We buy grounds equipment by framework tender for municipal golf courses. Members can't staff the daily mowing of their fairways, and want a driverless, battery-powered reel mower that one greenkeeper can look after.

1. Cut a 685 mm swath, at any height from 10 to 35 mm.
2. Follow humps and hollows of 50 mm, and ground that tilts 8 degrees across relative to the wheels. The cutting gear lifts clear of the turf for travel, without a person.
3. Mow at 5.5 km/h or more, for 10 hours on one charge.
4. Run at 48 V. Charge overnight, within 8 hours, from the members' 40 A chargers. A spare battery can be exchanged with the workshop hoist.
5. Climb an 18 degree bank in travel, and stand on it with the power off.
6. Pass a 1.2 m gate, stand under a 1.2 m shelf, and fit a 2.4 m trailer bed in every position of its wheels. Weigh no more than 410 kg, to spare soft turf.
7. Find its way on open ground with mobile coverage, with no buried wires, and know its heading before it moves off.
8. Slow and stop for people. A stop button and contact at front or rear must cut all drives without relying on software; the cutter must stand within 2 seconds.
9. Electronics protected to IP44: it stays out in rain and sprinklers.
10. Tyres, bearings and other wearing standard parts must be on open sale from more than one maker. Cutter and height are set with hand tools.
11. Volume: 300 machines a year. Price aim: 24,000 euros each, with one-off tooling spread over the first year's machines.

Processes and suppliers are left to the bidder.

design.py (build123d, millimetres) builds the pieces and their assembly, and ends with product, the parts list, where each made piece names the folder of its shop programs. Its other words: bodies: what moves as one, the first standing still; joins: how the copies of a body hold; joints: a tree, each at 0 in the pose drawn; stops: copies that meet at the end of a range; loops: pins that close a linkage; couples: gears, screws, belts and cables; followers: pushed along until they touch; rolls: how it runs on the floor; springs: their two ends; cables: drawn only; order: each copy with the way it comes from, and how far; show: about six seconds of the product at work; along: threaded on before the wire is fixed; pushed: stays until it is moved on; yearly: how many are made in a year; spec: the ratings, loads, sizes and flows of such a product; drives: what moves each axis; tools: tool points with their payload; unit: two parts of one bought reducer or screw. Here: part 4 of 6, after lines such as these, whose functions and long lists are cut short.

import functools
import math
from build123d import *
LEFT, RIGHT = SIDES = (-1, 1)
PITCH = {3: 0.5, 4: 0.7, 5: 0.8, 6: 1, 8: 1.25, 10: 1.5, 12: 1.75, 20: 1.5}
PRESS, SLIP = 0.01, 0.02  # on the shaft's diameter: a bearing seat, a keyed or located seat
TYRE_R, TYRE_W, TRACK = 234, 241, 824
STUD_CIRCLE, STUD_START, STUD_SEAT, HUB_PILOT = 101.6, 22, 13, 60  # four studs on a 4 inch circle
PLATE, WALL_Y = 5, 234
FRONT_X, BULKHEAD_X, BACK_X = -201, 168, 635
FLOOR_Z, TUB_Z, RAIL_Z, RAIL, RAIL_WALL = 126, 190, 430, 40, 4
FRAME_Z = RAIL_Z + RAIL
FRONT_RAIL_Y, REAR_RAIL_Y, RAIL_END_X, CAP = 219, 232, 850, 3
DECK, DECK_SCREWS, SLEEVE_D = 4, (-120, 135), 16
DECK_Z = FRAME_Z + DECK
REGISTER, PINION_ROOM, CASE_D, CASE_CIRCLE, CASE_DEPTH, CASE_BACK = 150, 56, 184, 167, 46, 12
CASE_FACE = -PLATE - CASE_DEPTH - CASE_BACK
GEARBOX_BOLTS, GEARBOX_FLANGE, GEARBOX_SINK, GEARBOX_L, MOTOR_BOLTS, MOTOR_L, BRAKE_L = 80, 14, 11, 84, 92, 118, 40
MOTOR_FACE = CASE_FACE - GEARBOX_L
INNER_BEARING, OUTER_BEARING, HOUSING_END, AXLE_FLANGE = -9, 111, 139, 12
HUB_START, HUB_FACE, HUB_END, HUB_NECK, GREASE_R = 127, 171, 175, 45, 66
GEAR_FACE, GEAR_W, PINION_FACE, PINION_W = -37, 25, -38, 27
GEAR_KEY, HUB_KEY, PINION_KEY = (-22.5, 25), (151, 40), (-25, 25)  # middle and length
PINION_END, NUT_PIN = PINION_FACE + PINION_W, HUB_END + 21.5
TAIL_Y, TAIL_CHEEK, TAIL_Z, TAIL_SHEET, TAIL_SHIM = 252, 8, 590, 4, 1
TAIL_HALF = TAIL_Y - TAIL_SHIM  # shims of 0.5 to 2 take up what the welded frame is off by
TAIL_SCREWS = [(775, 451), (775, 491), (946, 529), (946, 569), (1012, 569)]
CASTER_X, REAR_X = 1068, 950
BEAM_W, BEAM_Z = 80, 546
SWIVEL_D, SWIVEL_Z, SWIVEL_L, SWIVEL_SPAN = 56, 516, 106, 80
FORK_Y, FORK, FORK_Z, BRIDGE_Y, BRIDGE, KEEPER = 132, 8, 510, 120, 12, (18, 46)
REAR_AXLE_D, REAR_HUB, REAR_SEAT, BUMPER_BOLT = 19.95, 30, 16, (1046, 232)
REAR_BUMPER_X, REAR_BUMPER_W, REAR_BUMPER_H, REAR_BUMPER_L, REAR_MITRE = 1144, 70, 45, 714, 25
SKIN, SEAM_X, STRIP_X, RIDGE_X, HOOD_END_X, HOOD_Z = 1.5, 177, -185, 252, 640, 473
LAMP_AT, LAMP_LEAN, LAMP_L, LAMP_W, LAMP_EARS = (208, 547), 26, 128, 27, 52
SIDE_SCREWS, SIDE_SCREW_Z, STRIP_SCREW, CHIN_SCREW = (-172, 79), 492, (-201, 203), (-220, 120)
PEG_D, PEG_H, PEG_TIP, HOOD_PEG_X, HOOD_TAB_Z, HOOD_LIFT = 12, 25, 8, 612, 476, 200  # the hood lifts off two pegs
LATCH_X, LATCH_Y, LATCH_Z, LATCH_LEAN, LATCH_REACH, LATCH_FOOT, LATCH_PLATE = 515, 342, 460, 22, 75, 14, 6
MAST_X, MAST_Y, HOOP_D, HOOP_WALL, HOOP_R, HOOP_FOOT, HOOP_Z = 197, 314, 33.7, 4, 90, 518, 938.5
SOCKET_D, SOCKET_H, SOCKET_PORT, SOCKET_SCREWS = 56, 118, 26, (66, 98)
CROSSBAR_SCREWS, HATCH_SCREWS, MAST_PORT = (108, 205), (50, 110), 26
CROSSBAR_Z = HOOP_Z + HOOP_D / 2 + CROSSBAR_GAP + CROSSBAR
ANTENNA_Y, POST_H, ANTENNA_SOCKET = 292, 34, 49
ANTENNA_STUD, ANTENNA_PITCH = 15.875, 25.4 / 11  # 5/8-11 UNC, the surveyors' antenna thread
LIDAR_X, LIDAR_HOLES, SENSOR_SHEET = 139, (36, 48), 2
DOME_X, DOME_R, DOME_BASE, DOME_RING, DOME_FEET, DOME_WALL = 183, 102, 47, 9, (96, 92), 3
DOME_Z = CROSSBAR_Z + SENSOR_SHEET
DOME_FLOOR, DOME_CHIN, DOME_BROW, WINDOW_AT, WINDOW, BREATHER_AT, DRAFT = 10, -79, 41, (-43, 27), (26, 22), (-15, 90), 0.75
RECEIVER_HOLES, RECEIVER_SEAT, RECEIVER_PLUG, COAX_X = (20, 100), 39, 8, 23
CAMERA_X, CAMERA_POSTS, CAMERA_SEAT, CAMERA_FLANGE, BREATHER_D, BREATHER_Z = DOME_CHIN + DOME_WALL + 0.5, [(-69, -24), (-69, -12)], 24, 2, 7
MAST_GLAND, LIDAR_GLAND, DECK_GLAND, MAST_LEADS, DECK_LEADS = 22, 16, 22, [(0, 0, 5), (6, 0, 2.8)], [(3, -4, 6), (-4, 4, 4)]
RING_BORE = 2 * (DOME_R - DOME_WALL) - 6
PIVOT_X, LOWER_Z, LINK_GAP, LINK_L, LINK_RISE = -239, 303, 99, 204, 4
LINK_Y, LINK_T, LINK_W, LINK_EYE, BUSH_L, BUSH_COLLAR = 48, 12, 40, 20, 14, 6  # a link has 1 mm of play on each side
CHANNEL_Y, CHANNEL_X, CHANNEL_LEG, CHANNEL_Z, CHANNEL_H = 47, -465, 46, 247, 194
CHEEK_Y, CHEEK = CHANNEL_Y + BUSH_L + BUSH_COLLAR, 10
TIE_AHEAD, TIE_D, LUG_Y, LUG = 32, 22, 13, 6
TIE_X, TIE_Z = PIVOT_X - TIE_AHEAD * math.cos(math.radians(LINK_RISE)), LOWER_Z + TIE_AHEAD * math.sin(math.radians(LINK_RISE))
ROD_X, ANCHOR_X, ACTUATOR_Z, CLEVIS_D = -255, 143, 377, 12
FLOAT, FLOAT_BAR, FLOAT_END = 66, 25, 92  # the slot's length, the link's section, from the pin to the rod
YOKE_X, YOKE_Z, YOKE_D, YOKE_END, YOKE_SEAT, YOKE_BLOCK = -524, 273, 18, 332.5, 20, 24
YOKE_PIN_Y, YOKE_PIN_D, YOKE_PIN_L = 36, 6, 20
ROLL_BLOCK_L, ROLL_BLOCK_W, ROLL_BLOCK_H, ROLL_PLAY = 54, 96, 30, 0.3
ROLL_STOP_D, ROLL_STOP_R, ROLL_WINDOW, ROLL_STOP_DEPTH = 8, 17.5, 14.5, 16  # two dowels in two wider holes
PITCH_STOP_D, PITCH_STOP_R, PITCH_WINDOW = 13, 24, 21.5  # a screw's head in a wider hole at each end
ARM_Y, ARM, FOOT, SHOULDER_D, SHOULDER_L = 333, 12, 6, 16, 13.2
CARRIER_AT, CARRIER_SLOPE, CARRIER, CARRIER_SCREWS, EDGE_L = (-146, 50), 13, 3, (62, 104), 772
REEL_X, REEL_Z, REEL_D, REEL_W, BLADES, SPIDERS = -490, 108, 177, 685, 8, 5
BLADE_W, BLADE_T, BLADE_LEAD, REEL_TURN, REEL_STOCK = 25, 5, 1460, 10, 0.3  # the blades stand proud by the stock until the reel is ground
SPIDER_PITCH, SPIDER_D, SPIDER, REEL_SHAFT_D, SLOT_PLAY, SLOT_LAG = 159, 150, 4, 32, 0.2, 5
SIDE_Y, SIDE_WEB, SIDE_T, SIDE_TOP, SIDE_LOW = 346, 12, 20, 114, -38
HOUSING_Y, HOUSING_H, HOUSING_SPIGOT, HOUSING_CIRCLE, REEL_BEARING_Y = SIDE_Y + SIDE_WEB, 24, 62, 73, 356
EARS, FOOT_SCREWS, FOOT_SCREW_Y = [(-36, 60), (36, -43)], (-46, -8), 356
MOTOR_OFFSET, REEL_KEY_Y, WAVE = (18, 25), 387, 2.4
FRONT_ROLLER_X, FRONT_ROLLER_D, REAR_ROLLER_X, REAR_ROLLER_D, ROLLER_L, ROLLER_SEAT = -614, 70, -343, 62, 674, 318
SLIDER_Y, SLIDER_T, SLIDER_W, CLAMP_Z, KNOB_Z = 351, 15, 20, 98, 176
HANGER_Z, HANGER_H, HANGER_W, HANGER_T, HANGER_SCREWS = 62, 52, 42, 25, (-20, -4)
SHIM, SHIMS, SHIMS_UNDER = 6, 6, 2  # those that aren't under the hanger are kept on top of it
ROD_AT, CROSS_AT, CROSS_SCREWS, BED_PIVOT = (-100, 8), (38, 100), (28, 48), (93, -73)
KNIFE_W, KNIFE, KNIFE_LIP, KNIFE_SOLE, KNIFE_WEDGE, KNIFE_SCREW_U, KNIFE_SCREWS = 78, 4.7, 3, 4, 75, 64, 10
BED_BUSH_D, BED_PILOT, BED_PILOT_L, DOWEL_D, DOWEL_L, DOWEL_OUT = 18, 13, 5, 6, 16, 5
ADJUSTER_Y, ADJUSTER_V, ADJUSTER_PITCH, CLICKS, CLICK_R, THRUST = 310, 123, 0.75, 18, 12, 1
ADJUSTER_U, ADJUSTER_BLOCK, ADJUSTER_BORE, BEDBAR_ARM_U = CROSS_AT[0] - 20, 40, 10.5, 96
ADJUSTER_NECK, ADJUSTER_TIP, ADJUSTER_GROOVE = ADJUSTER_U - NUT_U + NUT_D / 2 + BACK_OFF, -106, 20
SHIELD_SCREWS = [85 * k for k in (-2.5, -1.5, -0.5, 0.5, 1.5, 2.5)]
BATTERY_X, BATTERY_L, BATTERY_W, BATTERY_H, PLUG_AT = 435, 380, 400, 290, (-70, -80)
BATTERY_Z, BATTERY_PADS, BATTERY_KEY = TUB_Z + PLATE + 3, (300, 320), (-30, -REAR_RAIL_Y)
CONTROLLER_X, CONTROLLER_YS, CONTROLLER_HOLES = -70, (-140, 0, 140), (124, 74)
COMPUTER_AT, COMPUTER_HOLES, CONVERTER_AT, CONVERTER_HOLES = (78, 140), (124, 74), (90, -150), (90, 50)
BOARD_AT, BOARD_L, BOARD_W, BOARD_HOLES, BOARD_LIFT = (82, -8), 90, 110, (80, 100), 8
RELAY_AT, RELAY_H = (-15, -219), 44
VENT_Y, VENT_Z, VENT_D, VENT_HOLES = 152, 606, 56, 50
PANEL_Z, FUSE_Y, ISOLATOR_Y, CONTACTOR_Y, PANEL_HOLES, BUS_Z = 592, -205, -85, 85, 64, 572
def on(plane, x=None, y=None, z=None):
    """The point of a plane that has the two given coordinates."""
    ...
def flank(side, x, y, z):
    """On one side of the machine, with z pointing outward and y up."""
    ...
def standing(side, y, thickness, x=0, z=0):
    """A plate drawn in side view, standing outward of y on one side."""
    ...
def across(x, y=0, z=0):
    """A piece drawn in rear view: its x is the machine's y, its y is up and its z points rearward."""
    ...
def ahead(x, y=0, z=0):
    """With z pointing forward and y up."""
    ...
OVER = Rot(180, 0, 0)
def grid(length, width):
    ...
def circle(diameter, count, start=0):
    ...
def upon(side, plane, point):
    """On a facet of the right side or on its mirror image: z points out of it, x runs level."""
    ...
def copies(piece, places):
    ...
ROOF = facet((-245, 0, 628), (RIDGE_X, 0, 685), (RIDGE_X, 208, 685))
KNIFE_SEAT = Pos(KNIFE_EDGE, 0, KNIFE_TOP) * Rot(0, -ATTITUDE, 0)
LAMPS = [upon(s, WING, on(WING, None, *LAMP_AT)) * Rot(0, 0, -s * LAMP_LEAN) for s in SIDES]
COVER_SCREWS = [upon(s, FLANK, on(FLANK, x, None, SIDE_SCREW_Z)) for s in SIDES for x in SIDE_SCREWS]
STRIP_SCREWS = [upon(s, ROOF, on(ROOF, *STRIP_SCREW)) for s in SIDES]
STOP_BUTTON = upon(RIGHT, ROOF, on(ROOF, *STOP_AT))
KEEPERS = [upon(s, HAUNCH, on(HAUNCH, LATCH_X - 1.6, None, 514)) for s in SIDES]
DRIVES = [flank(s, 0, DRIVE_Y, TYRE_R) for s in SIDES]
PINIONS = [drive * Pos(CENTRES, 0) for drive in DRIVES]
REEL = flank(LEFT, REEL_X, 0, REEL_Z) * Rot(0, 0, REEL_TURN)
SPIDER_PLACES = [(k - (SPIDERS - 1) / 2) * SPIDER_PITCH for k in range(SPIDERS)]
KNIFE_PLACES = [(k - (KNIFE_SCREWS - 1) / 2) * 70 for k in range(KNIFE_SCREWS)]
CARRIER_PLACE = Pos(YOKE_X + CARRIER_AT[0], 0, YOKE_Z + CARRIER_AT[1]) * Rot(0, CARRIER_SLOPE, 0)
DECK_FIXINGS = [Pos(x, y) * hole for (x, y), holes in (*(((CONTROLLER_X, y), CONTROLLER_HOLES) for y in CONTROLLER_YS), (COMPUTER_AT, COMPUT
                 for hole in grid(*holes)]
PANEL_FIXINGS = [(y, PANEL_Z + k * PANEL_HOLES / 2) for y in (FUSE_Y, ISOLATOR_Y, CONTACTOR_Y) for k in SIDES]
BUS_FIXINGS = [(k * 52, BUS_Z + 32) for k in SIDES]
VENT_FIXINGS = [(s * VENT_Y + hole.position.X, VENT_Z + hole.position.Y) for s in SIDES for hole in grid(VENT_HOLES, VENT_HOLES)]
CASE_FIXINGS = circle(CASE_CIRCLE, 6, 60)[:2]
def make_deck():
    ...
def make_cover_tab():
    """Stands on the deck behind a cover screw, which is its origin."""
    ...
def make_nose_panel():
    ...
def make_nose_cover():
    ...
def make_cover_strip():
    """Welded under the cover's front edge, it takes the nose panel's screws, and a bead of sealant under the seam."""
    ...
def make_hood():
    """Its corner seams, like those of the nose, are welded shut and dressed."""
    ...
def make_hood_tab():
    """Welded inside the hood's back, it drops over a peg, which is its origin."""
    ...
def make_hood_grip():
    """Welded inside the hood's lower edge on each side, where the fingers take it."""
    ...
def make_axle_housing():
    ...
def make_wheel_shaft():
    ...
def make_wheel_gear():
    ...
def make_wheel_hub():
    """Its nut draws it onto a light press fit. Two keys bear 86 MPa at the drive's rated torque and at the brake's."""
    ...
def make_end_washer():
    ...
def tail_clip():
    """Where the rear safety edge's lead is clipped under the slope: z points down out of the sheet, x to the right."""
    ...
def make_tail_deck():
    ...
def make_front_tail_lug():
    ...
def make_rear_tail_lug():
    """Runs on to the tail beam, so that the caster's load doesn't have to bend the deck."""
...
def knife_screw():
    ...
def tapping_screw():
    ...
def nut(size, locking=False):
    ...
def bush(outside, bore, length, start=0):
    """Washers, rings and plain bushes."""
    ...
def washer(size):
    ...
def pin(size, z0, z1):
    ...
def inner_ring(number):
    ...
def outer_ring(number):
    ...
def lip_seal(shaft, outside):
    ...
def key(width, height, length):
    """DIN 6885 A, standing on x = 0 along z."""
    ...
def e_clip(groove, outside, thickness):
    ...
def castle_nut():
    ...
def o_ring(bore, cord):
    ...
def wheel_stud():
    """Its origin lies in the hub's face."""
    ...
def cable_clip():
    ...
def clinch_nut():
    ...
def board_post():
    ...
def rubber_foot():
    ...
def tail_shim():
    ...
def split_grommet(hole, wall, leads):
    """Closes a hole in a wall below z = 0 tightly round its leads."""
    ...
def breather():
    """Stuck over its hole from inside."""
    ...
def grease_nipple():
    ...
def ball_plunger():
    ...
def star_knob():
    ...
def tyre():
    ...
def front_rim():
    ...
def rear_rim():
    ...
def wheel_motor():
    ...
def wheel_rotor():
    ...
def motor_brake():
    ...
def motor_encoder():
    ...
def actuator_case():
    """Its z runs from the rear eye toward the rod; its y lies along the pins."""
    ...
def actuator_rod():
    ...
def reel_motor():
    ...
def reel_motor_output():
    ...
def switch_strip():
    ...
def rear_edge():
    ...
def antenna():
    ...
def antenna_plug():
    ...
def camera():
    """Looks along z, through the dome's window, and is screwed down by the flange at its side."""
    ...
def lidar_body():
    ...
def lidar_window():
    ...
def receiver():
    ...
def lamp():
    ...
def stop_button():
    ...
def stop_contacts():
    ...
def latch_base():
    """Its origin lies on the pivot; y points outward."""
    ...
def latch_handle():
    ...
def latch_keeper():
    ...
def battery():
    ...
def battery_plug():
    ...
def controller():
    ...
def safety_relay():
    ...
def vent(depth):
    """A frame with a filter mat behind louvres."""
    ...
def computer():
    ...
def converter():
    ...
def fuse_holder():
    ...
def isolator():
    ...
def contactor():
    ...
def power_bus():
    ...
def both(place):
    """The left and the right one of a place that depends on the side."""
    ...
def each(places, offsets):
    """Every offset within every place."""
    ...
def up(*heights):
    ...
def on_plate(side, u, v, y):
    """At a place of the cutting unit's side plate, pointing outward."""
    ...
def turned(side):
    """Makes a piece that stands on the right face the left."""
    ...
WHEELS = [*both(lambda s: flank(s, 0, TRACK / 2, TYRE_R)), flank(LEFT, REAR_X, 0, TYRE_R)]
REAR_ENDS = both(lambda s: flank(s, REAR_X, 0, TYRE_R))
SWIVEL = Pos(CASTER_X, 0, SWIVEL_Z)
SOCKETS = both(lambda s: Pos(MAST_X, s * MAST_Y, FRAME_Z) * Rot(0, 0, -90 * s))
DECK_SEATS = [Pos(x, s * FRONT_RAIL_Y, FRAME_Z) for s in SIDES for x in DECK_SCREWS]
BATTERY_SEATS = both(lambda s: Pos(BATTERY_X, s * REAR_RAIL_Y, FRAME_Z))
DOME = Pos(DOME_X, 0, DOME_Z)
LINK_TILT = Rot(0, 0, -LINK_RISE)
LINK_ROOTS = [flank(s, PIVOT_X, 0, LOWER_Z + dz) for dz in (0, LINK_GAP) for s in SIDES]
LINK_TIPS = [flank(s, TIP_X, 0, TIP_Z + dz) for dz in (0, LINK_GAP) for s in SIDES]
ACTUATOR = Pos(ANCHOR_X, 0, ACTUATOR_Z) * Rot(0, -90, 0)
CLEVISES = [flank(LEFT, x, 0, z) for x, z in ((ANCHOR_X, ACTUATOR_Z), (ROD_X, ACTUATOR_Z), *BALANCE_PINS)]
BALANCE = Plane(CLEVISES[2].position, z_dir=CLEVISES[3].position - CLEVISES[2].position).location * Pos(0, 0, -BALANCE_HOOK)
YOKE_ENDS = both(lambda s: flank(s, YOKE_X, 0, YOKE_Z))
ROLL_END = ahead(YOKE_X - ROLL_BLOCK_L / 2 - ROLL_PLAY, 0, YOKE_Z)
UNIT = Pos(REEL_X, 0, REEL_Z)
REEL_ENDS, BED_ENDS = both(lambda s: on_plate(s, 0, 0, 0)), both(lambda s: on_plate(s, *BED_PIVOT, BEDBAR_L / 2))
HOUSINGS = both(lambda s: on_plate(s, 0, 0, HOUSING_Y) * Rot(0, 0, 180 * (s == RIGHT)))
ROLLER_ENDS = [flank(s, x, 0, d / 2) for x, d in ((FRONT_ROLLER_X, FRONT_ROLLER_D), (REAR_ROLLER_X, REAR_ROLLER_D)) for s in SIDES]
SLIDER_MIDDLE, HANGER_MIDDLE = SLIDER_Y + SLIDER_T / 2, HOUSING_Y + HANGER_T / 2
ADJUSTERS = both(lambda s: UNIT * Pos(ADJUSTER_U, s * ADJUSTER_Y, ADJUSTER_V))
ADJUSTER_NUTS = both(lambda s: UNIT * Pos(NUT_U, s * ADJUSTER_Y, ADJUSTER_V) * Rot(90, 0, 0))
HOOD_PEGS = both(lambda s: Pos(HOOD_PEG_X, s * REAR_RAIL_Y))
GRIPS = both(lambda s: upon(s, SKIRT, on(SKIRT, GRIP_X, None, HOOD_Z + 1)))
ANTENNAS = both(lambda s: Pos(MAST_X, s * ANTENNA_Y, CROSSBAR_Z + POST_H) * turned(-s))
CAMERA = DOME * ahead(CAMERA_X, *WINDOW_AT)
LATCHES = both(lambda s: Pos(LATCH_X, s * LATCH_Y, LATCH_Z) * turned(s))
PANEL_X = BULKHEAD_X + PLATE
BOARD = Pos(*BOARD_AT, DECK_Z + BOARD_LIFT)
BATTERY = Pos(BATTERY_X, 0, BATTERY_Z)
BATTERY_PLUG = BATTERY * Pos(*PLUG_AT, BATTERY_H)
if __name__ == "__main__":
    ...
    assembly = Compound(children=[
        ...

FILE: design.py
        *copies(cap_screw(6, 60), each(PINIONS, each(up(-PLATE - GEARBOX_SINK), grid(GEARBOX_BOLTS, GEARBOX_BOLTS)[2:]))),  # Long gearbox screw
        *copies(cap_screw(6, 16), each(DRIVES, CASE_FIXINGS)),  # Case screw
        *copies(wheel_motor(), PINIONS),  # Wheel motor
        *copies(wheel_rotor(), PINIONS),  # Wheel rotor
        *copies(motor_brake(), PINIONS),  # Motor brake
        *copies(motor_encoder(), PINIONS),  # Motor encoder
        *copies(cap_screw(8, 20), each(PINIONS, [Pos(0, 0, MOTOR_FACE - 10) * bolt * OVER for bolt in grid(MOTOR_BOLTS, MOTOR_BOLTS)])),  # Motor screw
        *copies(make_axle_housing(), DRIVES),  # Axle housing
        *copies(cap_screw(8, 35), each(DRIVES, each(up(AXLE_FLANGE), circle(CASE_CIRCLE, 6, 30)))),  # Axle screw
        *copies(make_wheel_shaft(), DRIVES),  # Wheel shaft
        *copies(inner_ring(6206), each(DRIVES, up(INNER_BEARING, OUTER_BEARING))),  # Wheel bearing inner
        *copies(outer_ring(6206), each(DRIVES, up(INNER_BEARING, OUTER_BEARING))),  # Wheel bearing outer
        *copies(lip_seal(HUB_NECK, 62), each(DRIVES, up(HOUSING_END - 8))),  # Wheel seal
        *copies(key(8, 7, GEAR_KEY[1]), each(DRIVES, each(up(GEAR_KEY[0]), circle(2 * (15 - 4), 2)))),  # Gear key
        *copies(make_wheel_gear(), DRIVES),  # Wheel gear
        *copies(make_end_washer(), [*each(DRIVES, [Pos(0, 0, GEAR_FACE) * OVER]), SWIVEL * Pos(0, 0, SWIVEL_SPAN + 17) * OVER, ROLL_END]),  # End washer
        *copies(hex_bolt(10, 25), [*each(DRIVES, [Pos(0, 0, GEAR_FACE - 5) * OVER]), SWIVEL * Pos(0, 0, SWIVEL_SPAN + 17), ROLL_END * Pos(0, 0, 5)]),  # End bolt
        *copies(key(8, 7, HUB_KEY[1]), each(DRIVES, each(up(HUB_KEY[0]), circle(2 * (15 - 4), 2)))),  # Hub key
        *copies(make_wheel_hub(), DRIVES),  # Wheel hub
        *copies(washer(20), each(DRIVES, up(HUB_END))),  # Hub washer
        *copies(castle_nut(), each(DRIVES, up(HUB_END + 3))),  # Castle nut
        *copies(pin(4, 0, 30), each(DRIVES, [Pos(-15, 0, NUT_PIN) * Rot(0, 90, 0)])),  # Nut pin
        *copies(wheel_stud(), each(DRIVES, each(up(HUB_FACE), circle(STUD_CIRCLE, 4, STUD_START)))),  # Wheel stud
        *copies(front_rim(), WHEELS[:2]),  # Front rim
        *copies(tyre(), WHEELS),  # Tyre
        *copies(nut(12), each(DRIVES, each(up(HUB_FACE + 4), circle(STUD_CIRCLE, 4, STUD_START)))),  # Wheel nut

        make_tail_deck(),  # Tail deck-1
        Pos(CASTER_X, 0, BEAM_Z + RAIL / 2) * Rot(0, 0, 90) * make_tail_beam(),  # Tail beam-1
        *copies(make_beam_sleeve(), both(lambda s: Pos(BUMPER_BOLT[0], s * BUMPER_BOLT[1], BEAM_Z + RAIL_WALL))),  # Beam sleeve
        *copies(make_front_tail_lug(), both(lambda s: standing(s, TAIL_HALF - TAIL_CHEEK, TAIL_CHEEK))),  # Front tail lug
        *copies(make_rear_tail_lug(), both(lambda s: standing(s, TAIL_HALF - TAIL_CHEEK, TAIL_CHEEK))),  # Rear tail lug
        tail_clip() * cable_clip(),  # Cable clip-1
        tail_clip() * Pos(0, 0, -TAIL_SHEET) * OVER * hex_bolt(6, 16),  # Clip bolt-1
        tail_clip() * Pos(0, 0, 1) * nut(6, True),  # Clip nut-1
        SWIVEL * make_swivel_tube(),  # Swivel tube-1
        *copies(tail_shim(), [flank(s, x, TAIL_HALF, z) for x, z in TAIL_SCREWS[1:] for s in SIDES]),  # Tail shim
        *copies(button_screw(8, 16), [flank(s, x, TAIL_Y + TAIL_CHEEK, z) for s in SIDES for x, z in TAIL_SCREWS]),  # Tail screw
        *copies(inner_ring(6005), each([SWIVEL], up(0, SWIVEL_SPAN))),  # Swivel bearing inner
        *copies(outer_ring(6005), each([SWIVEL], up(0, SWIVEL_SPAN))),  # Swivel bearing outer
        SWIVEL * Pos(0, 0, SWIVEL_L) * make_swivel_cap(),  # Swivel cap-1
        SWIVEL * Pos(0, 0, SWIVEL_L - 3) * o_ring(44, 1.5),  # Cap seal-1
        SWIVEL * make_stem_spacer(),  # Stem spacer-1
        SWIVEL * make_caster_stem(),  # Caster stem-1
        Pos(CASTER_X, 0, FORK_Z) * make_fork_bridge(),  # Fork bridge-1
        Pos(CASTER_X, 0, FORK_Z) * make_left_fork_leg(),  # Left fork leg-1
        Pos(CASTER_X, 0, FORK_Z) * make_right_fork_leg(),  # Right fork leg-1
        WHEELS[2] * rear_rim(),  # Rear rim-1
        *copies(inner_ring(6204), each(REAR_ENDS, up(REAR_SEAT))),  # Rear bearing inner
        *copies(outer_ring(6204), each(REAR_ENDS, up(REAR_SEAT))),  # Rear bearing outer
        *copies(make_axle_spacer(), REAR_ENDS),  # Axle spacer
        WHEELS[2] * make_hub_spacer(),  # Hub spacer-1
        WHEELS[2] * make_rear_axle(),  # Rear axle-1
        *copies(make_axle_keeper(), both(lambda s: standing(s, FORK_Y + FORK, PLATE, REAR_X, TYRE_R))),  # Axle keeper
        *copies(washer(10), [flank(s, REAR_X + dx, FORK_Y + FORK + PLATE, TYRE_R + dz) for s in SIDES for dx, dz in ((0, 0), KEEPER)]),  # Keeper washer
        *copies(hex_bolt(10, 20), each(REAR_ENDS, up(FORK_Y + FORK + PLATE + 2))),  # Axle bolt
        *copies(hex_bolt(10, 30), both(lambda s: flank(s, REAR_X + KEEPER[0], FORK_Y + FORK + PLATE + 2, TYRE_R + KEEPER[1]))),  # Keeper bolt
        *copies(nut(10, True), both(lambda s: flank(s, REAR_X + KEEPER[0], FORK_Y, TYRE_R + KEEPER[1]) * OVER)),  # Keeper nut
        Pos(REAR_BUMPER_X, 0, BEAM_Z + REAR_BUMPER_H / 2) * Rot(0, 0, -90) * make_rear_bumper(),  # Rear bumper-1
        *copies(make_bumper_stay(), both(lambda s: Pos(BUMPER_BOLT[0], s * BUMPER_BOLT[1], BEAM_Z - TAIL_CHEEK))),  # Bumper stay
        *copies(hex_bolt(10, 65), both(lambda s: Pos(BUMPER_BOLT[0], s * BUMPER_BOLT[1], TAIL_Z))),  # Bumper bolt
        *copies(nut(10, True), both(lambda s: Pos(BUMPER_BOLT[0], s * BUMPER_BOLT[1], BEAM_Z - TAIL_CHEEK) * OVER)),  # Bumper nut
        Pos(REAR_BUMPER_X + REAR_BUMPER_W / 2, 0, BEAM_Z + REAR_BUMPER_H / 2) * rear_edge(),  # Rear safety edge-1

        *copies(make_lower_link(), both(lambda s: standing(s, LINK_Y, LINK_T, PIVOT_X, LOWER_Z) * LINK_TILT)),  # Lower link
        *copies(make_upper_link(), both(lambda s: standing(s, LINK_Y, LINK_T, PIVOT_X, LOWER_Z + LINK_GAP) * LINK_TILT)),  # Upper link
        flank(LEFT, TIE_X, 0, TIE_Z) * make_link_tie(),  # Link tie-1
        *copies(make_lift_lever(), both(lambda s: standing(s, LUG_Y, LUG, TIE_X, TIE_Z))),  # Lift lever
        *copies(make_link_bush(), each([*LINK_ROOTS, *LINK_TIPS], up(CHANNEL_Y))),  # Link bush
        *copies(washer(12), each(LINK_ROOTS, up(CHEEK_Y + CHEEK, CHANNEL_Y - 2.5))),  # Root washer
        *copies(cap_screw(12, 50), each(LINK_ROOTS, up(CHEEK_Y + CHEEK + 2.5))),  # Root screw
        *copies(cap_screw(12, 40), each(LINK_TIPS, up(CHEEK_Y))),  # Tip screw
        *copies(nut(12, True), [*each(LINK_ROOTS, [Pos(0, 0, CHANNEL_Y - 2.5) * OVER]), *each(LINK_TIPS, [Pos(0, 0, CHANNEL_Y - PLATE) * OVER])]),  # Link nut
        Pos(CHANNEL_X, 0, CHANNEL_Z) * make_lift_channel(),  # Lift channel-1
        ahead(CHANNEL_X, 0, YOKE_Z) * make_roll_pin(),  # Roll pin-1
        ACTUATOR * actuator_case(),  # Actuator case-1
        ACTUATOR * actuator_rod(),  # Actuator rod-1
        CLEVISES[1] * make_float_link(),  # Float link-1
        BALANCE * make_balance_spring(),  # Balance spring-1
        *copies(make_clevis_pin(), CLEVISES),  # Clevis pin
        *copies(e_clip(9, 18.5, 1.1), each(CLEVISES, [Pos(0, 0, -LUG_Y - LUG - 1.32) * Rot(0, 0, -90)])),  # Clevis clip

        Pos(YOKE_X, 0, YOKE_Z) * make_roll_block(),  # Roll block-1
        *copies(bush(23.05, 20, 20), [across(YOKE_X + dx, 0, YOKE_Z) for dx in (-ROLL_BLOCK_L / 2, ROLL_BLOCK_L / 2 - 20)]),  # Roll bush
        *copies(pin(ROLL_STOP_D + PRESS, 0, 24), both(lambda s: across(YOKE_X + ROLL_BLOCK_L / 2 - ROLL_STOP_DEPTH, s * ROLL_STOP_R, YOKE_Z))),  # Roll stop
        *copies(grease_nipple(), [Pos(YOKE_X, 0, YOKE_Z + ROLL_BLOCK_H / 2), *each(DRIVES, [Pos(0, GREASE_R, AXLE_FLANGE)])]),  # Grease nipple
        *copies(make_yoke_bar(), YOKE_ENDS),  # Yoke bar
        *copies(pin(YOKE_PIN_D, -YOKE_PIN_L, 0), both(lambda s: across(YOKE_X + 15, s * YOKE_PIN_Y, YOKE_Z))),  # Yoke pin
        *copies(make_pitch_stop(), both(lambda s: standing(s, YOKE_END - 10, 10, YOKE_X, YOKE_Z))),  # Pitch stop
        *copies(make_yoke_arm(), both(lambda s: standing(s, ARM_Y, ARM, YOKE_X, YOKE_Z))),  # Yoke arm
        *copies(cap_screw(8, 12), both(lambda s: flank(s, YOKE_X, ARM_Y, YOKE_Z - PITCH_STOP_R) * OVER)),  # Pitch screw
        *copies(make_arm_foot(), both(lambda s: UNIT * Pos(sum(FOOT_SCREWS) / 2, s * FOOT_SCREW_Y, SIDE_TOP) * turned(s))),  # Arm foot
        *copies(hex_bolt(8, 20), [UNIT * Pos(u, s * FOOT_SCREW_Y, SIDE_TOP + FOOT) for s in SIDES for u in FOOT_SCREWS]),  # Foot screw
        *copies(make_shoulder_bush(), each(YOKE_ENDS, up(YOKE_END))),  # Shoulder bush
        *copies(make_bedbar_bush(), BED_ENDS),  # Bedbar bush
        *copies(hex_bolt(10, 35), each(YOKE_ENDS, up(YOKE_END + SHOULDER_L + 5))),  # Pivot bolt
        *copies(hex_bolt(10, 40), each(BED_ENDS, up(SHOULDER_L + 5))),  # Bedbar bolt
        CARRIER_PLACE * make_bumper_carrier(),  # Bumper carrier-1
        *copies(cap_screw(6, 12), [CARRIER_PLACE * Pos(x, s * (ARM_Y + ARM / 2), CARRIER) for s in SIDES for x in CARRIER_SCREWS]),  # Carrier screw
        CARRIER_PLACE * switch_strip(),  # Switch strip-1
        CARRIER_PLACE * make_bumper_wing(),  # Bumper wing-1

        on_plate(LEFT, 0, 0, SIDE_Y) * make_left_side_plate(),  # Left side plate-1
        on_plate(RIGHT, 0, 0, SIDE_Y) * make_right_side_plate(),  # Right side plate-1
        UNIT * Pos(CROSS_AT[0], 0, CROSS_AT[1]) * make_cross_bar(),  # Cross bar-1
        *copies(pin(DOWEL_D, DOWEL_OUT - DOWEL_L, DOWEL_OUT), both(lambda s: on_plate(s, *CROSS_AT, SIDE_Y))),  # Cross dowel
        *copies(hex_bolt(8, 25), [on_plate(s, u, CROSS_AT[1], HOUSING_Y) for s in SIDES for u in CROSS_SCREWS]),  # Cross screw
        on_plate(LEFT, *ROD_AT, 0) * make_front_rod(),  # Front rod-1
        *copies(hex_bolt(6, 25), both(lambda s: on_plate(s, *ROD_AT, HOUSING_Y))),  # Rod bolt
        UNIT * make_shield(),  # Shield-1
        UNIT * make_rear_shield(),  # Rear shield-1
        *copies(button_screw(5, 10), each([UNIT], [*[ahead(CROSS_AT[0] - 20 - SKIN, y, CROSS_AT[1] + 4) for y in SHIELD_SCREWS], *[across(CROSS_AT[0] + 20 + SKIN, y, CROSS_AT[1]) for y in SHIELD_SCREWS]])),  # Shield screw
        REEL * make_reel_shaft(),  # Reel shaft-1
        *copies(make_spider(), [REEL * Pos(0, 0, z) * Rot(0, 0, -360 * z / BLADE_LEAD) for z in SPIDER_PLACES]),  # Spider
        *copies(make_blade(), each([REEL], circle(0, BLADES))),  # Blade
        REEL * Pos(10 - 3.5, 0, REEL_KEY_Y) * key(6, 6, 22),  # Reel key-1
        *copies(make_bearing_housing(), HOUSINGS),  # Bearing housing
        *copies(inner_ring(6205), each(REEL_ENDS, up(REEL_BEARING_Y))),  # Reel bearing inner
        *copies(outer_ring(6205), each(REEL_ENDS, up(REEL_BEARING_Y))),  # Reel bearing outer
        *copies(bush(51.6, 42, WAVE), each(REEL_ENDS, up(REEL_BEARING_Y + 15))),  # Wave spring
        *copies(lip_seal(REEL_SHAFT_D, 52), each(REEL_ENDS, [Pos(0, 0, REEL_BEARING_Y - 1) * OVER])),  # Reel seal
        *copies(cap_screw(6, 25), each(HOUSINGS, each(up(HOUSING_H - 10), circle(HOUSING_CIRCLE, 3, 60)))),  # Housing screw
        *copies(make_ear_spacer(), [on_plate(s, *ear, HOUSING_Y) for s in SIDES for ear in EARS]),  # Ear spacer
        on_plate(LEFT, 0, 0, HOUSING_Y + HOUSING_H) * reel_motor(),  # Reel motor-1
        REEL * Pos(0, 0, HOUSING_Y + HOUSING_H) * reel_motor_output(),  # Reel motor output-1
        on_plate(RIGHT, 0, 0, HOUSING_Y + HOUSING_H) * make_counterweight(),  # Counterweight-1
        *copies(cap_screw(8, 45), [on_plate(s, *ear, HOUSING_Y + HOUSING_H + 10) for s in SIDES for ear in EARS]),  # Ear screw
        UNIT * KNIFE_SEAT * make_bedbar(),  # Bedbar-1
        *copies(make_bedbar_arm(), both(lambda s: standing(s, ADJUSTER_Y - SLIDER_T / 2, SLIDER_T, REEL_X, REEL_Z))),  # Bedbar arm
        UNIT * KNIFE_SEAT * make_bedknife(),  # Bedknife-1
        *copies(knife_screw(), [UNIT * KNIFE_SEAT * Pos(KNIFE_SCREW_U, y, 0.05 - KNIFE) * OVER for y in KNIFE_PLACES]),  # Knife screw
        *copies(make_adjuster_block(), ADJUSTERS),  # Adjuster block
        *copies(cap_screw(5, 35), each(ADJUSTERS, [Pos(30, dy, CROSS_AT[1] + 35 - ADJUSTER_V) for dy in (-11, 11)])),  # Block screw
        *copies(ball_plunger(), each(ADJUSTERS, [ahead(0) * Pos(CLICK_R, 0, THRUST)])),  # Click plunger
        *copies(bush(18, 10.25, THRUST), each(ADJUSTERS, [ahead(0)])),  # Thrust washer
        *copies(make_knife_adjuster(), each(ADJUSTERS, [ahead(0)])),  # Knife adjuster
        *copies(pin(4, -8, 0), each(ADJUSTERS, [Pos(ADJUSTER_GROOVE, 0, CROSS_AT[1] + 35 - ADJUSTER_V)])),  # Adjuster keeper
        *copies(make_adjuster_nut(), ADJUSTER_NUTS),  # Adjuster nut
        *copies(make_knife_spring(), each(ADJUSTERS, [across(ADJUSTER_BLOCK)])),  # Knife spring
        ROLLER_ENDS[0] * make_front_roller(),  # Front roller-1
        ROLLER_ENDS[0] * make_front_roller_shaft(),  # Front roller shaft-1
        ROLLER_ENDS[2] * make_rear_roller(),  # Rear roller-1
        ROLLER_ENDS[2] * make_rear_roller_shaft(),  # Rear roller shaft-1
        *copies(inner_ring(6202), each(ROLLER_ENDS, up(ROLLER_SEAT))),  # Roller bearing inner
        *copies(outer_ring(6202), each(ROLLER_ENDS, up(ROLLER_SEAT))),  # Roller bearing outer
        *copies(make_front_roller_spacer(), ROLLER_ENDS[:2]),  # Front roller spacer
        *copies(make_rear_roller_spacer(), ROLLER_ENDS[2:]),  # Rear roller spacer
        *copies(make_roller_slider(), both(lambda s: standing(s, SLIDER_Y, SLIDER_T, FRONT_ROLLER_X, FRONT_ROLLER_D / 2))),  # Roller slider
        *copies(hex_bolt(6, 16), both(lambda s: ahead(FRONT_ROLLER_X - 7.5 - 16, s * SLIDER_MIDDLE, FRONT_ROLLER_D / 2))),  # Shaft bolt
        *copies(make_height_knob(), both(lambda s: Pos(FRONT_ROLLER_X, s * SLIDER_MIDDLE, KNOB_Z))),  # Height knob
        *copies(washer(8), both(lambda s: flank(s, FRONT_ROLLER_X, SLIDER_Y + SLIDER_T, CLAMP_Z))),  # Clamp washer
        *copies(hex_bolt(8, 35), both(lambda s: flank(s, FRONT_ROLLER_X, SLIDER_Y + SLIDER_T + 1.6, CLAMP_Z))),  # Clamp bolt
        *copies(nut(8, True), both(lambda s: flank(s, FRONT_ROLLER_X, SIDE_Y, CLAMP_Z) * OVER)),  # Clamp nut
        *copies(make_roller_hanger(), both(lambda s: flank(s, REAR_ROLLER_X, HOUSING_Y, HANGER_Z))),  # Roller hanger
        *copies(cap_screw(8, 35), [flank(s, REAR_ROLLER_X, HOUSING_Y + HANGER_T, REEL_Z + v) for s in SIDES for v in HANGER_SCREWS]),  # Hanger screw
        *copies(make_height_shim(), [Pos(REAR_ROLLER_X, s * HANGER_MIDDLE, HANGER_Z + k * SHIM + HANGER_H * (k >= 0)) for s in SIDES for k in range(-SHIMS_UNDER, SHIMS - SHIMS_UNDER)]),  # Height shim
        *copies(make_roller_block(), each(ROLLER_ENDS[2:], up(HOUSING_Y))),  # Roller block
        *copies(cap_screw(6, 100), [Pos(REAR_ROLLER_X + dx, s * HANGER_MIDDLE, HANGER_Z + HANGER_H + (SHIMS - SHIMS_UNDER) * SHIM) for s in SIDES for dx in (-14, 14)]),  # Shim screw
        *copies(pin(6, -6, 0), both(lambda s: Pos(REAR_ROLLER_X, s * HANGER_MIDDLE, REAR_ROLLER_D / 2 - 7.5 - 6) * OVER)),  # Shaft set screw

        Pos(0, 0, FRAME_Z) * make_deck(),  # Deck-1
        *copies(make_cover_tab(), COVER_SCREWS),  # Cover tab
        *copies(cap_screw(8, 16), each(DECK_SEATS, up(DECK))),  # Deck screw

        *copies(controller(), [Pos(CONTROLLER_X, y, DECK_Z) for y in CONTROLLER_YS]),  # Motor controller
        Pos(*COMPUTER_AT, DECK_Z) * computer(),  # Computer-1
        Pos(*CONVERTER_AT, DECK_Z) * converter(),  # Converter-1
        Pos(*RELAY_AT, DECK_Z) * safety_relay(),  # Safety relay-1
        ahead(BULKHEAD_X, VENT_Y, VENT_Z) * vent(30),  # Filter fan-1
        ahead(BULKHEAD_X, -VENT_Y, VENT_Z) * vent(14),  # Outlet filter-1
        *copies(cap_screw(4, 10), [*each(up(DECK_Z + PLATE), DECK_FIXINGS), *[ahead(BULKHEAD_X - PLATE, *at) for at in VENT_FIXINGS]]),  # Box screw
        *copies(board_post(), each([Pos(*BOARD_AT, DECK_Z)], grid(*BOARD_HOLES))),  # Board post
        BOARD * make_control_board(),  # Control board-1
        *copies(cap_screw(3, 6), each([BOARD * Pos(0, 0, 1.6)], grid(*BOARD_HOLES))),  # Board screw
        across(PANEL_X, FUSE_Y, PANEL_Z) * fuse_holder(),  # Main fuse-1
        across(PANEL_X, ISOLATOR_Y, PANEL_Z) * isolator(),  # Isolator-1
        across(PANEL_X, CONTACTOR_Y, PANEL_Z) * contactor(),  # Contactor-1
        ahead(BULKHEAD_X, 0, BUS_Z) * power_bus(),  # Power bus-1
        *copies(cap_screw(5, 10), [*[across(PANEL_X + PLATE, *at) for at in PANEL_FIXINGS], *[ahead(BULKHEAD_X - PLATE, *at) for at in BUS_FIXINGS]]),  # Panel screw
        *copies(rubber_foot(), each([Pos(BATTERY_X, 0, TUB_Z + PLATE) * OVER], grid(*BATTERY_PADS))),  # Battery pad
        BATTERY * battery(),  # Battery-1
        BATTERY_PLUG * battery_plug(),  # Battery plug-1
        *copies(star_knob(), each(BATTERY_SEATS, up(5))),  # Battery knob

        make_nose_panel(),  # Nose panel-1
        *copies(clinch_nut(), both(lambda s: Pos(CHIN_SCREW[0], s * CHIN_SCREW[1], DECK_Z + SKIN))),  # Chin nut
        *copies(cap_screw(5, 10), both(lambda s: Pos(CHIN_SCREW[0], s * CHIN_SCREW[1], FRAME_Z) * OVER)),  # Chin screw
        *copies(lamp(), LAMPS),  # Lamp
        make_nose_cover(),  # Nose cover-1
        upon(RIGHT, ROOF, on(ROOF, STRIP_SCREW[0], 0)) * Pos(0, 0, -SKIN) * make_cover_strip(),  # Cover strip-1
        *copies(button_screw(5, 8), [*each(LAMPS, [Pos(s * LAMP_EARS / 2, 0) for s in SIDES]), *COVER_SCREWS, *STRIP_SCREWS]),  # Cover screw
        STOP_BUTTON * stop_button(),  # Stop button-1
        STOP_BUTTON * stop_contacts(),  # Stop contacts-1
        make_hood(),  # Hood-1
        *copies(make_hood_tab(), each(up(HOOD_TAB_Z), HOOD_PEGS)),  # Hood tab
        *copies(make_hood_grip(), GRIPS),  # Hood grip
        *copies(rubber_foot(), both(lambda s: Pos(HOOD_END_X, s * REAR_RAIL_Y, FRAME_Z) * OVER)),  # Hood pad
        *copies(latch_keeper(), KEEPERS),  # Latch keeper
        *copies(button_screw(4, 6), each(KEEPERS, [Pos(dx, -10, -SKIN) * OVER for dx in (-8, 8)])),  # Keeper screw
        *copies(latch_base(), LATCHES),  # Latch base
        *copies(latch_handle(), each(LATCHES, [Rot(LATCH_LEAN, 0, 0)])),  # Latch handle
        *copies(button_screw(5, 12), each(LATCHES, [Pos(0, y, -LATCH_FOOT - LATCH_PLATE) * OVER for y in (-24, -38)])),  # Latch screw

        Pos(MAST_X, 0, HOOP_FOOT) * make_hoop(),  # Hoop-1
        *copies(pin(8, -10, 0), each(SOCKETS, [Pos(HOOP_D / 2 + 10, 0, z) * Rot(0, 90, 0) for z in SOCKET_SCREWS])),  # Mast set screw
        Pos(MAST_X, 0, HOOP_Z - HOOP_D / 2) * make_hoop_plate(),  # Hoop plate-1
        *copies(cap_screw(4, 6), [Pos(MAST_X, s * y, HOOP_Z - HOOP_D / 2 - SENSOR_SHEET) * OVER for s in SIDES for y in HATCH_SCREWS]),  # Plate screw
        Pos(MAST_X, 0, CROSSBAR_Z) * make_crossbar(),  # Crossbar-1
        *copies(make_hoop_boss(), [Pos(MAST_X, s * y, HOOP_Z + HOOP_D / 2) for s in SIDES for y in CROSSBAR_SCREWS]),  # Hoop boss
        *copies(cap_screw(6, 12), [Pos(MAST_X, s * y, CROSSBAR_Z) for s in SIDES for y in CROSSBAR_SCREWS]),  # Crossbar screw
        *copies(make_antenna_post(), both(lambda s: Pos(MAST_X, s * ANTENNA_Y, CROSSBAR_Z))),  # Antenna post
        *copies(antenna(), ANTENNAS),  # Antenna
        *copies(antenna_plug(), each(ANTENNAS, [Pos(0, ANTENNA_SOCKET)])),  # Antenna plug
        Pos(DOME_X, 0, CROSSBAR_Z) * make_sensor_bracket(),  # Sensor bracket-1
        Pos(LIDAR_X, 0, CROSSBAR_Z) * lidar_body(),  # Lidar-1
        Pos(LIDAR_X, 0, CROSSBAR_Z) * lidar_window(),  # Lidar window-1
        *copies(cap_screw(3, 8), each([Pos(LIDAR_X, 0, DOME_Z)], grid(*LIDAR_HOLES))),  # Lidar screw
        DOME * make_dome_base(),  # Dome base-1
        DOME * ahead(DOME_CHIN, *WINDOW_AT) * make_dome_window(),  # Dome window-1
        DOME * Pos(0, 0, RECEIVER_SEAT) * receiver(),  # Receiver-1
        *copies(tapping_screw(), each([DOME * Pos(0, 0, RECEIVER_SEAT + 3)], grid(*RECEIVER_HOLES))),  # Receiver screw
        CAMERA * camera(),  # Camera-1
        *copies(tapping_screw(), [DOME * Pos(*post, CAMERA_SEAT + CAMERA_FLANGE) for post in CAMERA_POSTS]),  # Camera screw
        *copies(split_grommet(MAST_GLAND, DOME_WALL, MAST_LEADS), both(lambda s: Pos(MAST_X, s * MAST_PORT, DOME_Z + DOME_FLOOR + DOME_WALL))),  # Dome grommet
        Pos(LIDAR_X, 0, DOME_Z + DOME_FLOOR + DOME_WALL) * split_grommet(LIDAR_GLAND, DOME_WALL, [(0, 0, 4)]),  # Lidar grommet-1
        *copies(breather(), both(lambda s: DOME * Pos(BREATHER_AT[0], s * BREATHER_AT[1], BREATHER_Z))),  # Breather
        DOME * Pos(0, 0, DOME_BASE) * make_light_ring(),  # Light ring-1
        DOME * Pos(0, 0, DOME_BASE) * bush(RING_BORE, RING_BORE - 3, DOME_RING - 1, 0.5),  # LED strip-1
        DOME * Pos(0, 0, DOME_BASE + DOME_RING) * make_dome_cap(),  # Dome cap-1
        *copies(bush(5, 4, 8, -8), each([DOME * Pos(0, 0, DOME_BASE) * OVER], grid(*DOME_FEET))),  # Dome insert
        *copies(cap_screw(4, 60), each([Pos(DOME_X, 0, CROSSBAR_Z) * OVER], grid(*DOME_FEET))),  # Dome screw
    ])


# ---------------------------------------------------------------- product

GREY, BLACK, ZINC = "#595b5f paint", "#1d1d1f paint", "zinc steel"
S235, S355, DC01, FREE, ALU = "mild steel S235", "structural steel S355", "steel DC01", "free-cutting steel 11SMnPb30", "aluminium 6061-T6"
GEAR_STEEL, SHAFT_STEEL, BRONZE = "case-hardening steel 16MnCr5", "alloy steel 42CrMo4", "phosphor bronze"
HANDS = {1: ("left", LEFT), 2: ("right", RIGHT)}
UP, DOWN, FORE, AFT = [0, 0, 1], [0, 0, -1], [-1, 0, 0], [1, 0, 0]
TO_LEFT, TO_RIGHT = [0, -1, 0], [0, 1, 0]


def made(material, finish, *names):
    return {name: {"folder": name.lower().replace(" ", "_"), "material": material, "finish": finish} for name in names}


def standard(size, *names, **more):
    return {name: {"bought": size, **more} for name in names}


def unit(name, finish, material, grams, *threads):
    return {"bought": name, "finish": finish, "material": material, "grams": grams, **({"threads": list(threads)} if threads else {})}


def thread(size, place, z0, z1, male=False, pitch=None):
    """Along the z of a place in the piece."""
    ends = [list((place * Pos(0, 0, z)).position) for z in (z0, z1)]
    return {"male": male, "d": size, "pitch": pitch or PITCH[size], "from": ends[0], "to": ends[1]}


def every(name, count, first=1):
    return [f"{name}-{k}" for k in range(first, first + count)]


def share(name, n, count=1):
    """The copies of a piece on side n, where each side has count of them."""
    return every(name, count, (n - 1) * count + 1)


def put(names, way, travel):
    return {"put": [names] if isinstance(names, str) else names, "from": list(way), "travel": travel}


def inward(name, travel, count=1, first=1):
    """Two steps: the left copies come from the left, the right ones from the right."""
    return [put(every(name, count, first + k * count), way, travel) for k, way in enumerate((TO_LEFT, TO_RIGHT))]


def group(name, *steps):
    return {"group": name, "steps": list(steps)}


def start(*names):
    return {"put": list(names)}


def normal(place, way=1):
    return list(Plane(place).z_dir * way)


def pairs(kind, *names):
    """Joins within a left and a right set: # in a name stands for 1 and 2."""
    return [[a.replace("#", n), b.replace("#", n), kind] for a, b in names for n in ("12" if "#" in a + b else "1")]


def rings(bearing, k):
    return [f"{bearing} outer-{k}", f"{bearing} inner-{k}"]


HERE = Location()
MOTOR = "brushless motor 48 V 1.5 kW 3000 rpm 4.8 N m, IP65, with spring-applied brake of 4.5 N m and encoder"
GEARBOX = "planetary gearbox 12:1, 90 frame, 100 N m"
ACTUATOR_NAME = "linear actuator 48 V 3 kN 12 mm/s, 75 mm stroke, self-locking, IP66, with CAN driver, limit switches and position sensor"
REEL_MOTOR = "brushless gear motor 48 V 1.2 kW 2200 rpm 5 N m, IP65, with Hall sensors and spring-applied brake of 5 N m"
BATTERY_NAME = "LiFePO4 battery 48 V 167 Ah 8 kWh with protection board, thermistors and 175 A socket"
LATCH_NAME, LIDAR_NAME = "rubber T-handle draw latch", "360 degree lidar 12 V 6.5 W"

pieces = {
    **made(S235, GREY, "Floor", "Front wall", "Bulkhead", "Battery tub", "Front rail", "Rear rail", "Rail cap", "Rail sleeve", "Lift cheek", "Actuator lug", "Mast socket",
           "Bulkhead rib", "Battery guide", "Locating peg", "Hood tab", "Hood grip",
           "Seam ledge", "Ledge end", "Hoop boss", "Beam sleeve", "Mast panel", "Tail deck", "Tail beam", "Front tail lug", "Rear tail lug", "Swivel tube", "Axle keeper", "Rear bumper", "Bumper stay", "Deck", "Cover tab",
           "Cover strip", "Hoop", "Hoop plate", "Crossbar", "Antenna post", "Sensor bracket", "Yoke arm", "Arm foot", "Cross bar",
           "Bedbar", "Bedbar arm", "Roller slider", "Roller hanger", "Height shim", "Roller block", "Adjuster block", "Upper link"),
    # Sheet of this strength that is bent is the cold-forming grade S355MC
    **made(S355, GREY, "Side wall", "Front rib", "Outrigger", "Latch bracket", "Tail cheek", "Fork bridge", "Left fork leg", "Right fork leg", "Lower link", "Link tie", "Lift lever",
           "Lift channel", "Roll block", "Pitch stop"),
    **made(SHAFT_STEEL, GREY, "Yoke bar", "Roll pin", "Caster stem"),
    **made(DC01, GREY, "Nose panel", "Nose cover", "Hood", "Shield", "Rear shield"),
    **made(S235, BLACK, "Bumper carrier", "Axle spacer", "Spider"),
    **made(S235, ZINC, "Stem spacer", "Hub spacer", "Front roller spacer", "Rear roller spacer"),
    **made("spring steel", ZINC, "Knife spring", "Balance spring"),
    **made(S355, BLACK, "Reel shaft"),
    **made("steel C45", BLACK, "Blade"),
    **made(GEAR_STEEL, "steel", "Wheel gear", "Pinion"),
    **made(SHAFT_STEEL, "blackened steel", "Wheel shaft", "Bedknife"),
    **made("steel C45", ZINC, "Wheel hub", "Rear axle", "Clevis pin", "Float link"),
    **made(FREE, ZINC, "End washer", "Front rod", "Ear spacer", "Knife adjuster", "Height knob", "Front roller shaft", "Rear roller shaft"),
    **made(BRONZE, "nickel", "Link bush", "Shoulder bush", "Bedbar bush"),
    **made(BRONZE, "bronze", "Adjuster nut"),
    **made(ALU, GREY, "Bearing housing"),
    **made("aluminium A356", GREY, "Left side plate", "Right side plate"),
    **made("aluminium A356", "aluminium", "Gear case"),
    **made("aluminium A356", BLACK, "Axle housing"),
    **made(ALU, "#252527 paint", "Front roller", "Rear roller"),
    **made("cast iron", GREY, "Counterweight"),
    **made("foam", "#303134 rubber", "Bumper wing"),
    **made("acetal (POM)", "#4b4d50 plastic", "Swivel cap"),
    **made("ASA", "#a9abad plastic", "Dome base"),
    **made("ASA", "#eeeeee plastic", "Dome cap"),
    **made("PA12", "#bfe8d2 plastic", "Light ring"),
    **made("acrylic", "#202024 plastic", "Dome window"),
    **made("FR4", "green", "Control board"),

    # Screws without a lock nut or a pin go in with medium thread locker; covers' screws and those that are set by hand go in dry
    **standard("ISO4762 M3x6", "Board screw"), **standard("ISO4762 M3x8", "Lidar screw"), **standard("ISO4762 M4x6", "Plate screw"), **standard("ISO4762 M4x10", "Box screw"), **standard("ISO4762 M4x60", "Dome screw"),
    **standard("ISO4762 M5x10", "Panel screw", "Chin screw"), **standard("ISO4762 M5x35", "Block screw"),
    **standard("ISO4762 M6x12", "Carrier screw", "Crossbar screw"), **standard("ISO4762 M6x16", "Case screw"), **standard("ISO4762 M6x25", "Housing screw", "Gearbox screw"),
    **standard("ISO4762 M6x60", "Long gearbox screw"), **standard("ISO4762 M6x100", "Shim screw"),
    **standard("ISO4762 M8x12", "Pitch screw"), **standard("ISO4762 M8x16", "Deck screw"), **standard("ISO4762 M8x20", "Motor screw"),
    **standard("ISO4762 M8x35", "Axle screw", "Hanger screw"), **standard("ISO4762 M8x45", "Ear screw"), **standard("ISO4762 M12x50", "Root screw"), **standard("ISO4762 M12x40", "Tip screw"),
    **standard("ISO7380 M4x6", "Keeper screw"), **standard("ISO7380 M5x8", "Cover screw"), **standard("ISO7380 M5x10", "Shield screw", "Wall screw"),
    **standard("ISO7380 M5x12", "Latch screw"), **standard("ISO7380 M6x12", "Pinion screw"), **standard("ISO7380 M8x16", "Tail screw"), **standard("ISO10642 M6x16", "Knife screw"),
    **standard("ISO4017 M6x16", "Shaft bolt", "Clip bolt"), **standard("ISO4017 M6x25", "Rod bolt"), **standard("ISO4017 M8x20", "Foot screw"), **standard("ISO4017 M8x25", "Cross screw"),
    **standard("ISO4017 M8x35", "Clamp bolt"), **standard("ISO4017 M10x20", "Axle bolt"),
    **standard("ISO4017 M10x25", "End bolt"), **standard("ISO4017 M10x30", "Keeper bolt"), **standard("ISO4017 M10x35", "Pivot bolt"), **standard("ISO4017 M10x40", "Bedbar bolt"), **standard("ISO4017 M10x65", "Bumper bolt"),
    **standard("ISO4026 M4x8", "Adjuster keeper"), **standard("ISO4026 M6x6", "Shaft set screw"), **standard("ISO4026 M8x10", "Mast set screw"), **standard("TAPPING 2.9x9.5", "Receiver screw", "Camera screw"), **standard("ISO4032 M12", "Wheel nut"),
    **standard("ISO7040 M6", "Clip nut"), **standard("ISO7040 M8", "Clamp nut"), **standard("ISO7040 M10", "Bumper nut", "Keeper nut"), **standard("ISO7040 M12", "Link nut"),
    **standard("ISO7089 M8", "Clamp washer"), **standard("ISO7089 M10", "Keeper washer"), **standard("ISO7089 M12", "Root washer"), **standard("ISO7089 M20", "Hub washer"),
    **standard("DIN6799 9", "Clevis clip"), **standard("ORING 44x1.5", "Cap seal"), **standard("CLINCH M5", "Chin nut"), **standard("INSERT M4x8", "Dome insert"),
    **standard("FOOT 20x3", "Hood pad", "Battery pad"), **standard("GLAND M12", "Gland"),
    **{f"{name} bearing {part}": unit(f"sealed ball bearing {number}-2RS", "steel", "steel", round(grams * portion)) for part, portion in (("inner", 0.35), ("outer", 0.65))
       for name, number, grams in (("Wheel", 6206, 200), ("Swivel", 6005, 80), ("Rear", 6204, 106), ("Reel", 6205, 128), ("Roller", 6202, 45))},
    "Wheel seal": unit("shaft seal 45 x 62 x 7", "black rubber", "rubber NBR", 20), "Reel seal": unit("shaft seal 32 x 52 x 7", "black rubber", "rubber NBR", 15),
    "Gear key": unit("parallel key DIN 6885 8 x 7 x 25", "steel", "steel", 10), "Hub key": unit("parallel key DIN 6885 8 x 7 x 40", "steel", "steel", 17),
    "Pinion key": unit("parallel key DIN 6885 6 x 6 x 25", "steel", "steel", 7), "Reel key": unit("parallel key DIN 6885 6 x 6 x 22", "steel", "steel", 6),
    "Pinion washer": unit("large washer ISO 7094 M6", ZINC, "steel", 5),
    "Roll stop": unit("hardened dowel pin ISO 8734 8 x 24", "steel", "steel", 9), "Cross dowel": unit("hardened dowel pin ISO 8734 6 x 16", "steel", "steel", 4),
    "Yoke pin": unit("hardened dowel pin ISO 8734 6 x 20", "steel", "steel", 4),
    "Thrust washer": unit("PTFE-faced thrust washer 10 x 18 x 1", "bronze", "bronze", 1), "Tail shim": unit("slotted shim 20 x 20 x 1 for M8", "stainless steel", "stainless steel", 2),
    "Wave spring": unit("wave spring for a 52 mm bearing, 3.8 free, 125 N at 2.4", "steel", "spring steel", 6),
    "Seam seal": unit("self-adhesive EPDM foam tape 15 x 5", "black foam", "foam", 4),
    "Castle nut": unit("castle nut DIN 935 M20 x 1.5", "blackened steel", "steel", 60, thread(20, HERE, 0, 22)),
    "Nut pin": unit("spring pin ISO 8752 4 x 30", ZINC, "steel", 2),
    "Roll bush": unit("wrapped bronze bush 20 x 23 x 20", "bronze", "bronze", 17),
    "Grease nipple": unit("grease nipple DIN 71412 M6", ZINC, "steel", 4, thread(6, HERE, 0, -3, True)),
    "Click plunger": unit("ball spring plunger M5", "stainless steel", "steel", 2, thread(5, HERE, -0.3, -12, True)),
    "Board post": unit("hexagon spacer M3 x 8, male and female", "brass", "brass", 2, thread(3, HERE, 0, -5, True), thread(3, HERE, BOARD_LIFT, 1.5)),
    "Battery knob": unit("star knob M8 x 16", "black plastic", "PA6", 35, thread(8, HERE, 0, -16, True)),
    "Cable clip": unit("P-clip 4 mm for M6", ZINC, "steel", 2), "Rail stud": unit("weld stud ISO 13918 PT M4 x 12", GREY, "steel", 1),
    "Wheel stud": unit("knurled press-in wheel stud M12", ZINC, "steel", 45, thread(12, HERE, 2, 28, True)),
    **{name: unit(kind, "black rubber", "rubber EPDM", grams) for name, kind, grams in (
        ("Motor entry plate", "split cable entry plate 44 x 76, IP54, 3 leads", 30), ("Right entry plate", "split cable entry plate 44 x 76, IP54, 5 leads", 30),
        ("Bulkhead entry plate", "split cable entry plate 44 x 76, IP54, 3 thin leads", 34), ("Mast grommet", "open grommet 18 mm", 1), ("Deck grommet", "split grommet 22 mm for two leads, IP54", 3),
        ("Bulkhead grommet", "split grommet 16 mm for a 5 mm lead, IP54", 2), ("Crossbar grommet", "open grommet 20 mm", 2), ("Lead bush", "cable bush 14 mm", 1),
        ("Dome grommet", "split grommet 22 mm for two leads, IP54, 3 mm wall", 3), ("Lidar grommet", "split grommet 16 mm for a 4 mm lead, IP54", 2))},
    "Breather": unit("self-adhesive vent 7 mm, water-repellent acrylic membrane on nylon fleece, IP65", "#e6e6e6 plastic", "PA6", 0.03),
    "Tyre": unit("turf wheel 18 x 9.50-8", "#232325 rubber", "rubber NR", 6500),
    "Front rim": unit("turf wheel 18 x 9.50-8", "#d4d6d8 paint", "steel", 4200), "Rear rim": unit("turf wheel 18 x 9.50-8", "#d4d6d8 paint", "steel", 4700),
    "Gearbox case": unit(GEARBOX, "aluminium", "aluminium", 2600, *[thread(8, at, MOTOR_FACE, MOTOR_FACE + 12) for at in grid(MOTOR_BOLTS, MOTOR_BOLTS)],
                         *[thread(6, at, CASE_FACE, CASE_FACE - GEARBOX_FLANGE) for at in grid(GEARBOX_BOLTS, GEARBOX_BOLTS)]),
    "Gearbox output": unit(GEARBOX, "steel", "steel", 900, thread(6, Pos(0, 0, PINION_END - 0.5), 0, -16)), "Gearbox input": unit(GEARBOX, "steel", "steel", 250),
    "Wheel motor": unit(MOTOR, BLACK, "aluminium", 4000), "Wheel rotor": unit(MOTOR, "steel", "steel", 1700),
    "Motor brake": unit(MOTOR, ZINC, "steel", 1400), "Motor encoder": unit(MOTOR, "black plastic", "PA6", 90),
    "Brake release": unit("brake hand release with Bowden cable", "blackened steel", "steel", 55, thread(12, HERE, 0, -10, True, 1.5)),
    "Actuator case": unit(ACTUATOR_NAME, "aluminium", "aluminium", 2900), "Actuator rod": unit(ACTUATOR_NAME, "stainless steel", "stainless steel", 450, thread(12, Pos(0, 0, ANCHOR_X - ROD_X - FLOAT_END), 16, 0, True)),
    "Reel motor": unit(REEL_MOTOR, "#77797c paint", "aluminium", 6800), "Reel motor output": unit(REEL_MOTOR, "steel", "steel", 150),
    "Reel plug": unit("angled motor connector M20, IP67, 3 x 40 A and 8 pins for sensors and brake", "#3a3b3e plastic", "PA6", 220, thread(20, HERE, 0, -12, True)),
    "Switch strip": unit("self-adhesive safety switch strip 11 x 4 x 770 mm, IP67, with 8k2 end resistor, 12 V", "#2a2a2c rubber", "rubber EPDM", 45),
    "Rear safety edge": unit("self-adhesive safety edge 660 mm, with 8k2 end resistor, 12 V", "#2a2a2c rubber", "rubber EPDM", 150),
    "Antenna": unit("GNSS antenna 3.3 V, 5/8-11 mount", "#ecebe6 plastic", "ASA", 380, thread(ANTENNA_STUD, HERE, 0, 20, pitch=ANTENNA_PITCH), thread(11, Pos(0, ANTENNA_SOCKET), 6, 16, True, 25.4 / 28)),
    "Antenna plug": unit("TNC plug, crimped on its coaxial lead", "nickel", "brass", 14, thread(11, HERE, 14, 6, pitch=25.4 / 28)),
    "Camera": unit("USB camera module 5 V 1 W", "black plastic", "PC", 12), "LED strip": unit("self-adhesive status LED strip 12 V 3 W, 8 wide", "#e6e6e6 plastic", "PC", 10),
    "Lidar": unit(LIDAR_NAME, "#63666b paint", "aluminium", 235, *[thread(3, at, 0, -7) for at in grid(*LIDAR_HOLES)]), "Lidar window": unit(LIDAR_NAME, "#4f7fa8 plastic", "PC", 30),
    "Receiver": unit("RTK GNSS receiver with inertial sensor, 4G modem, camera input and light output, 12 V 6 W", "aluminium", "aluminium", 220),
    "Lamp": unit("LED lamp 12 V 4 W", "#e6e6e6 plastic", "PC", 70, *[thread(5, Pos(s * LAMP_EARS / 2, 0), -SKIN, -9) for s in SIDES]),
    "Stop button": unit("emergency stop button 22 mm, twist to release", "#d8261c plastic", "PA6", 25, thread(22, HERE, 0, -14, True, 1)),
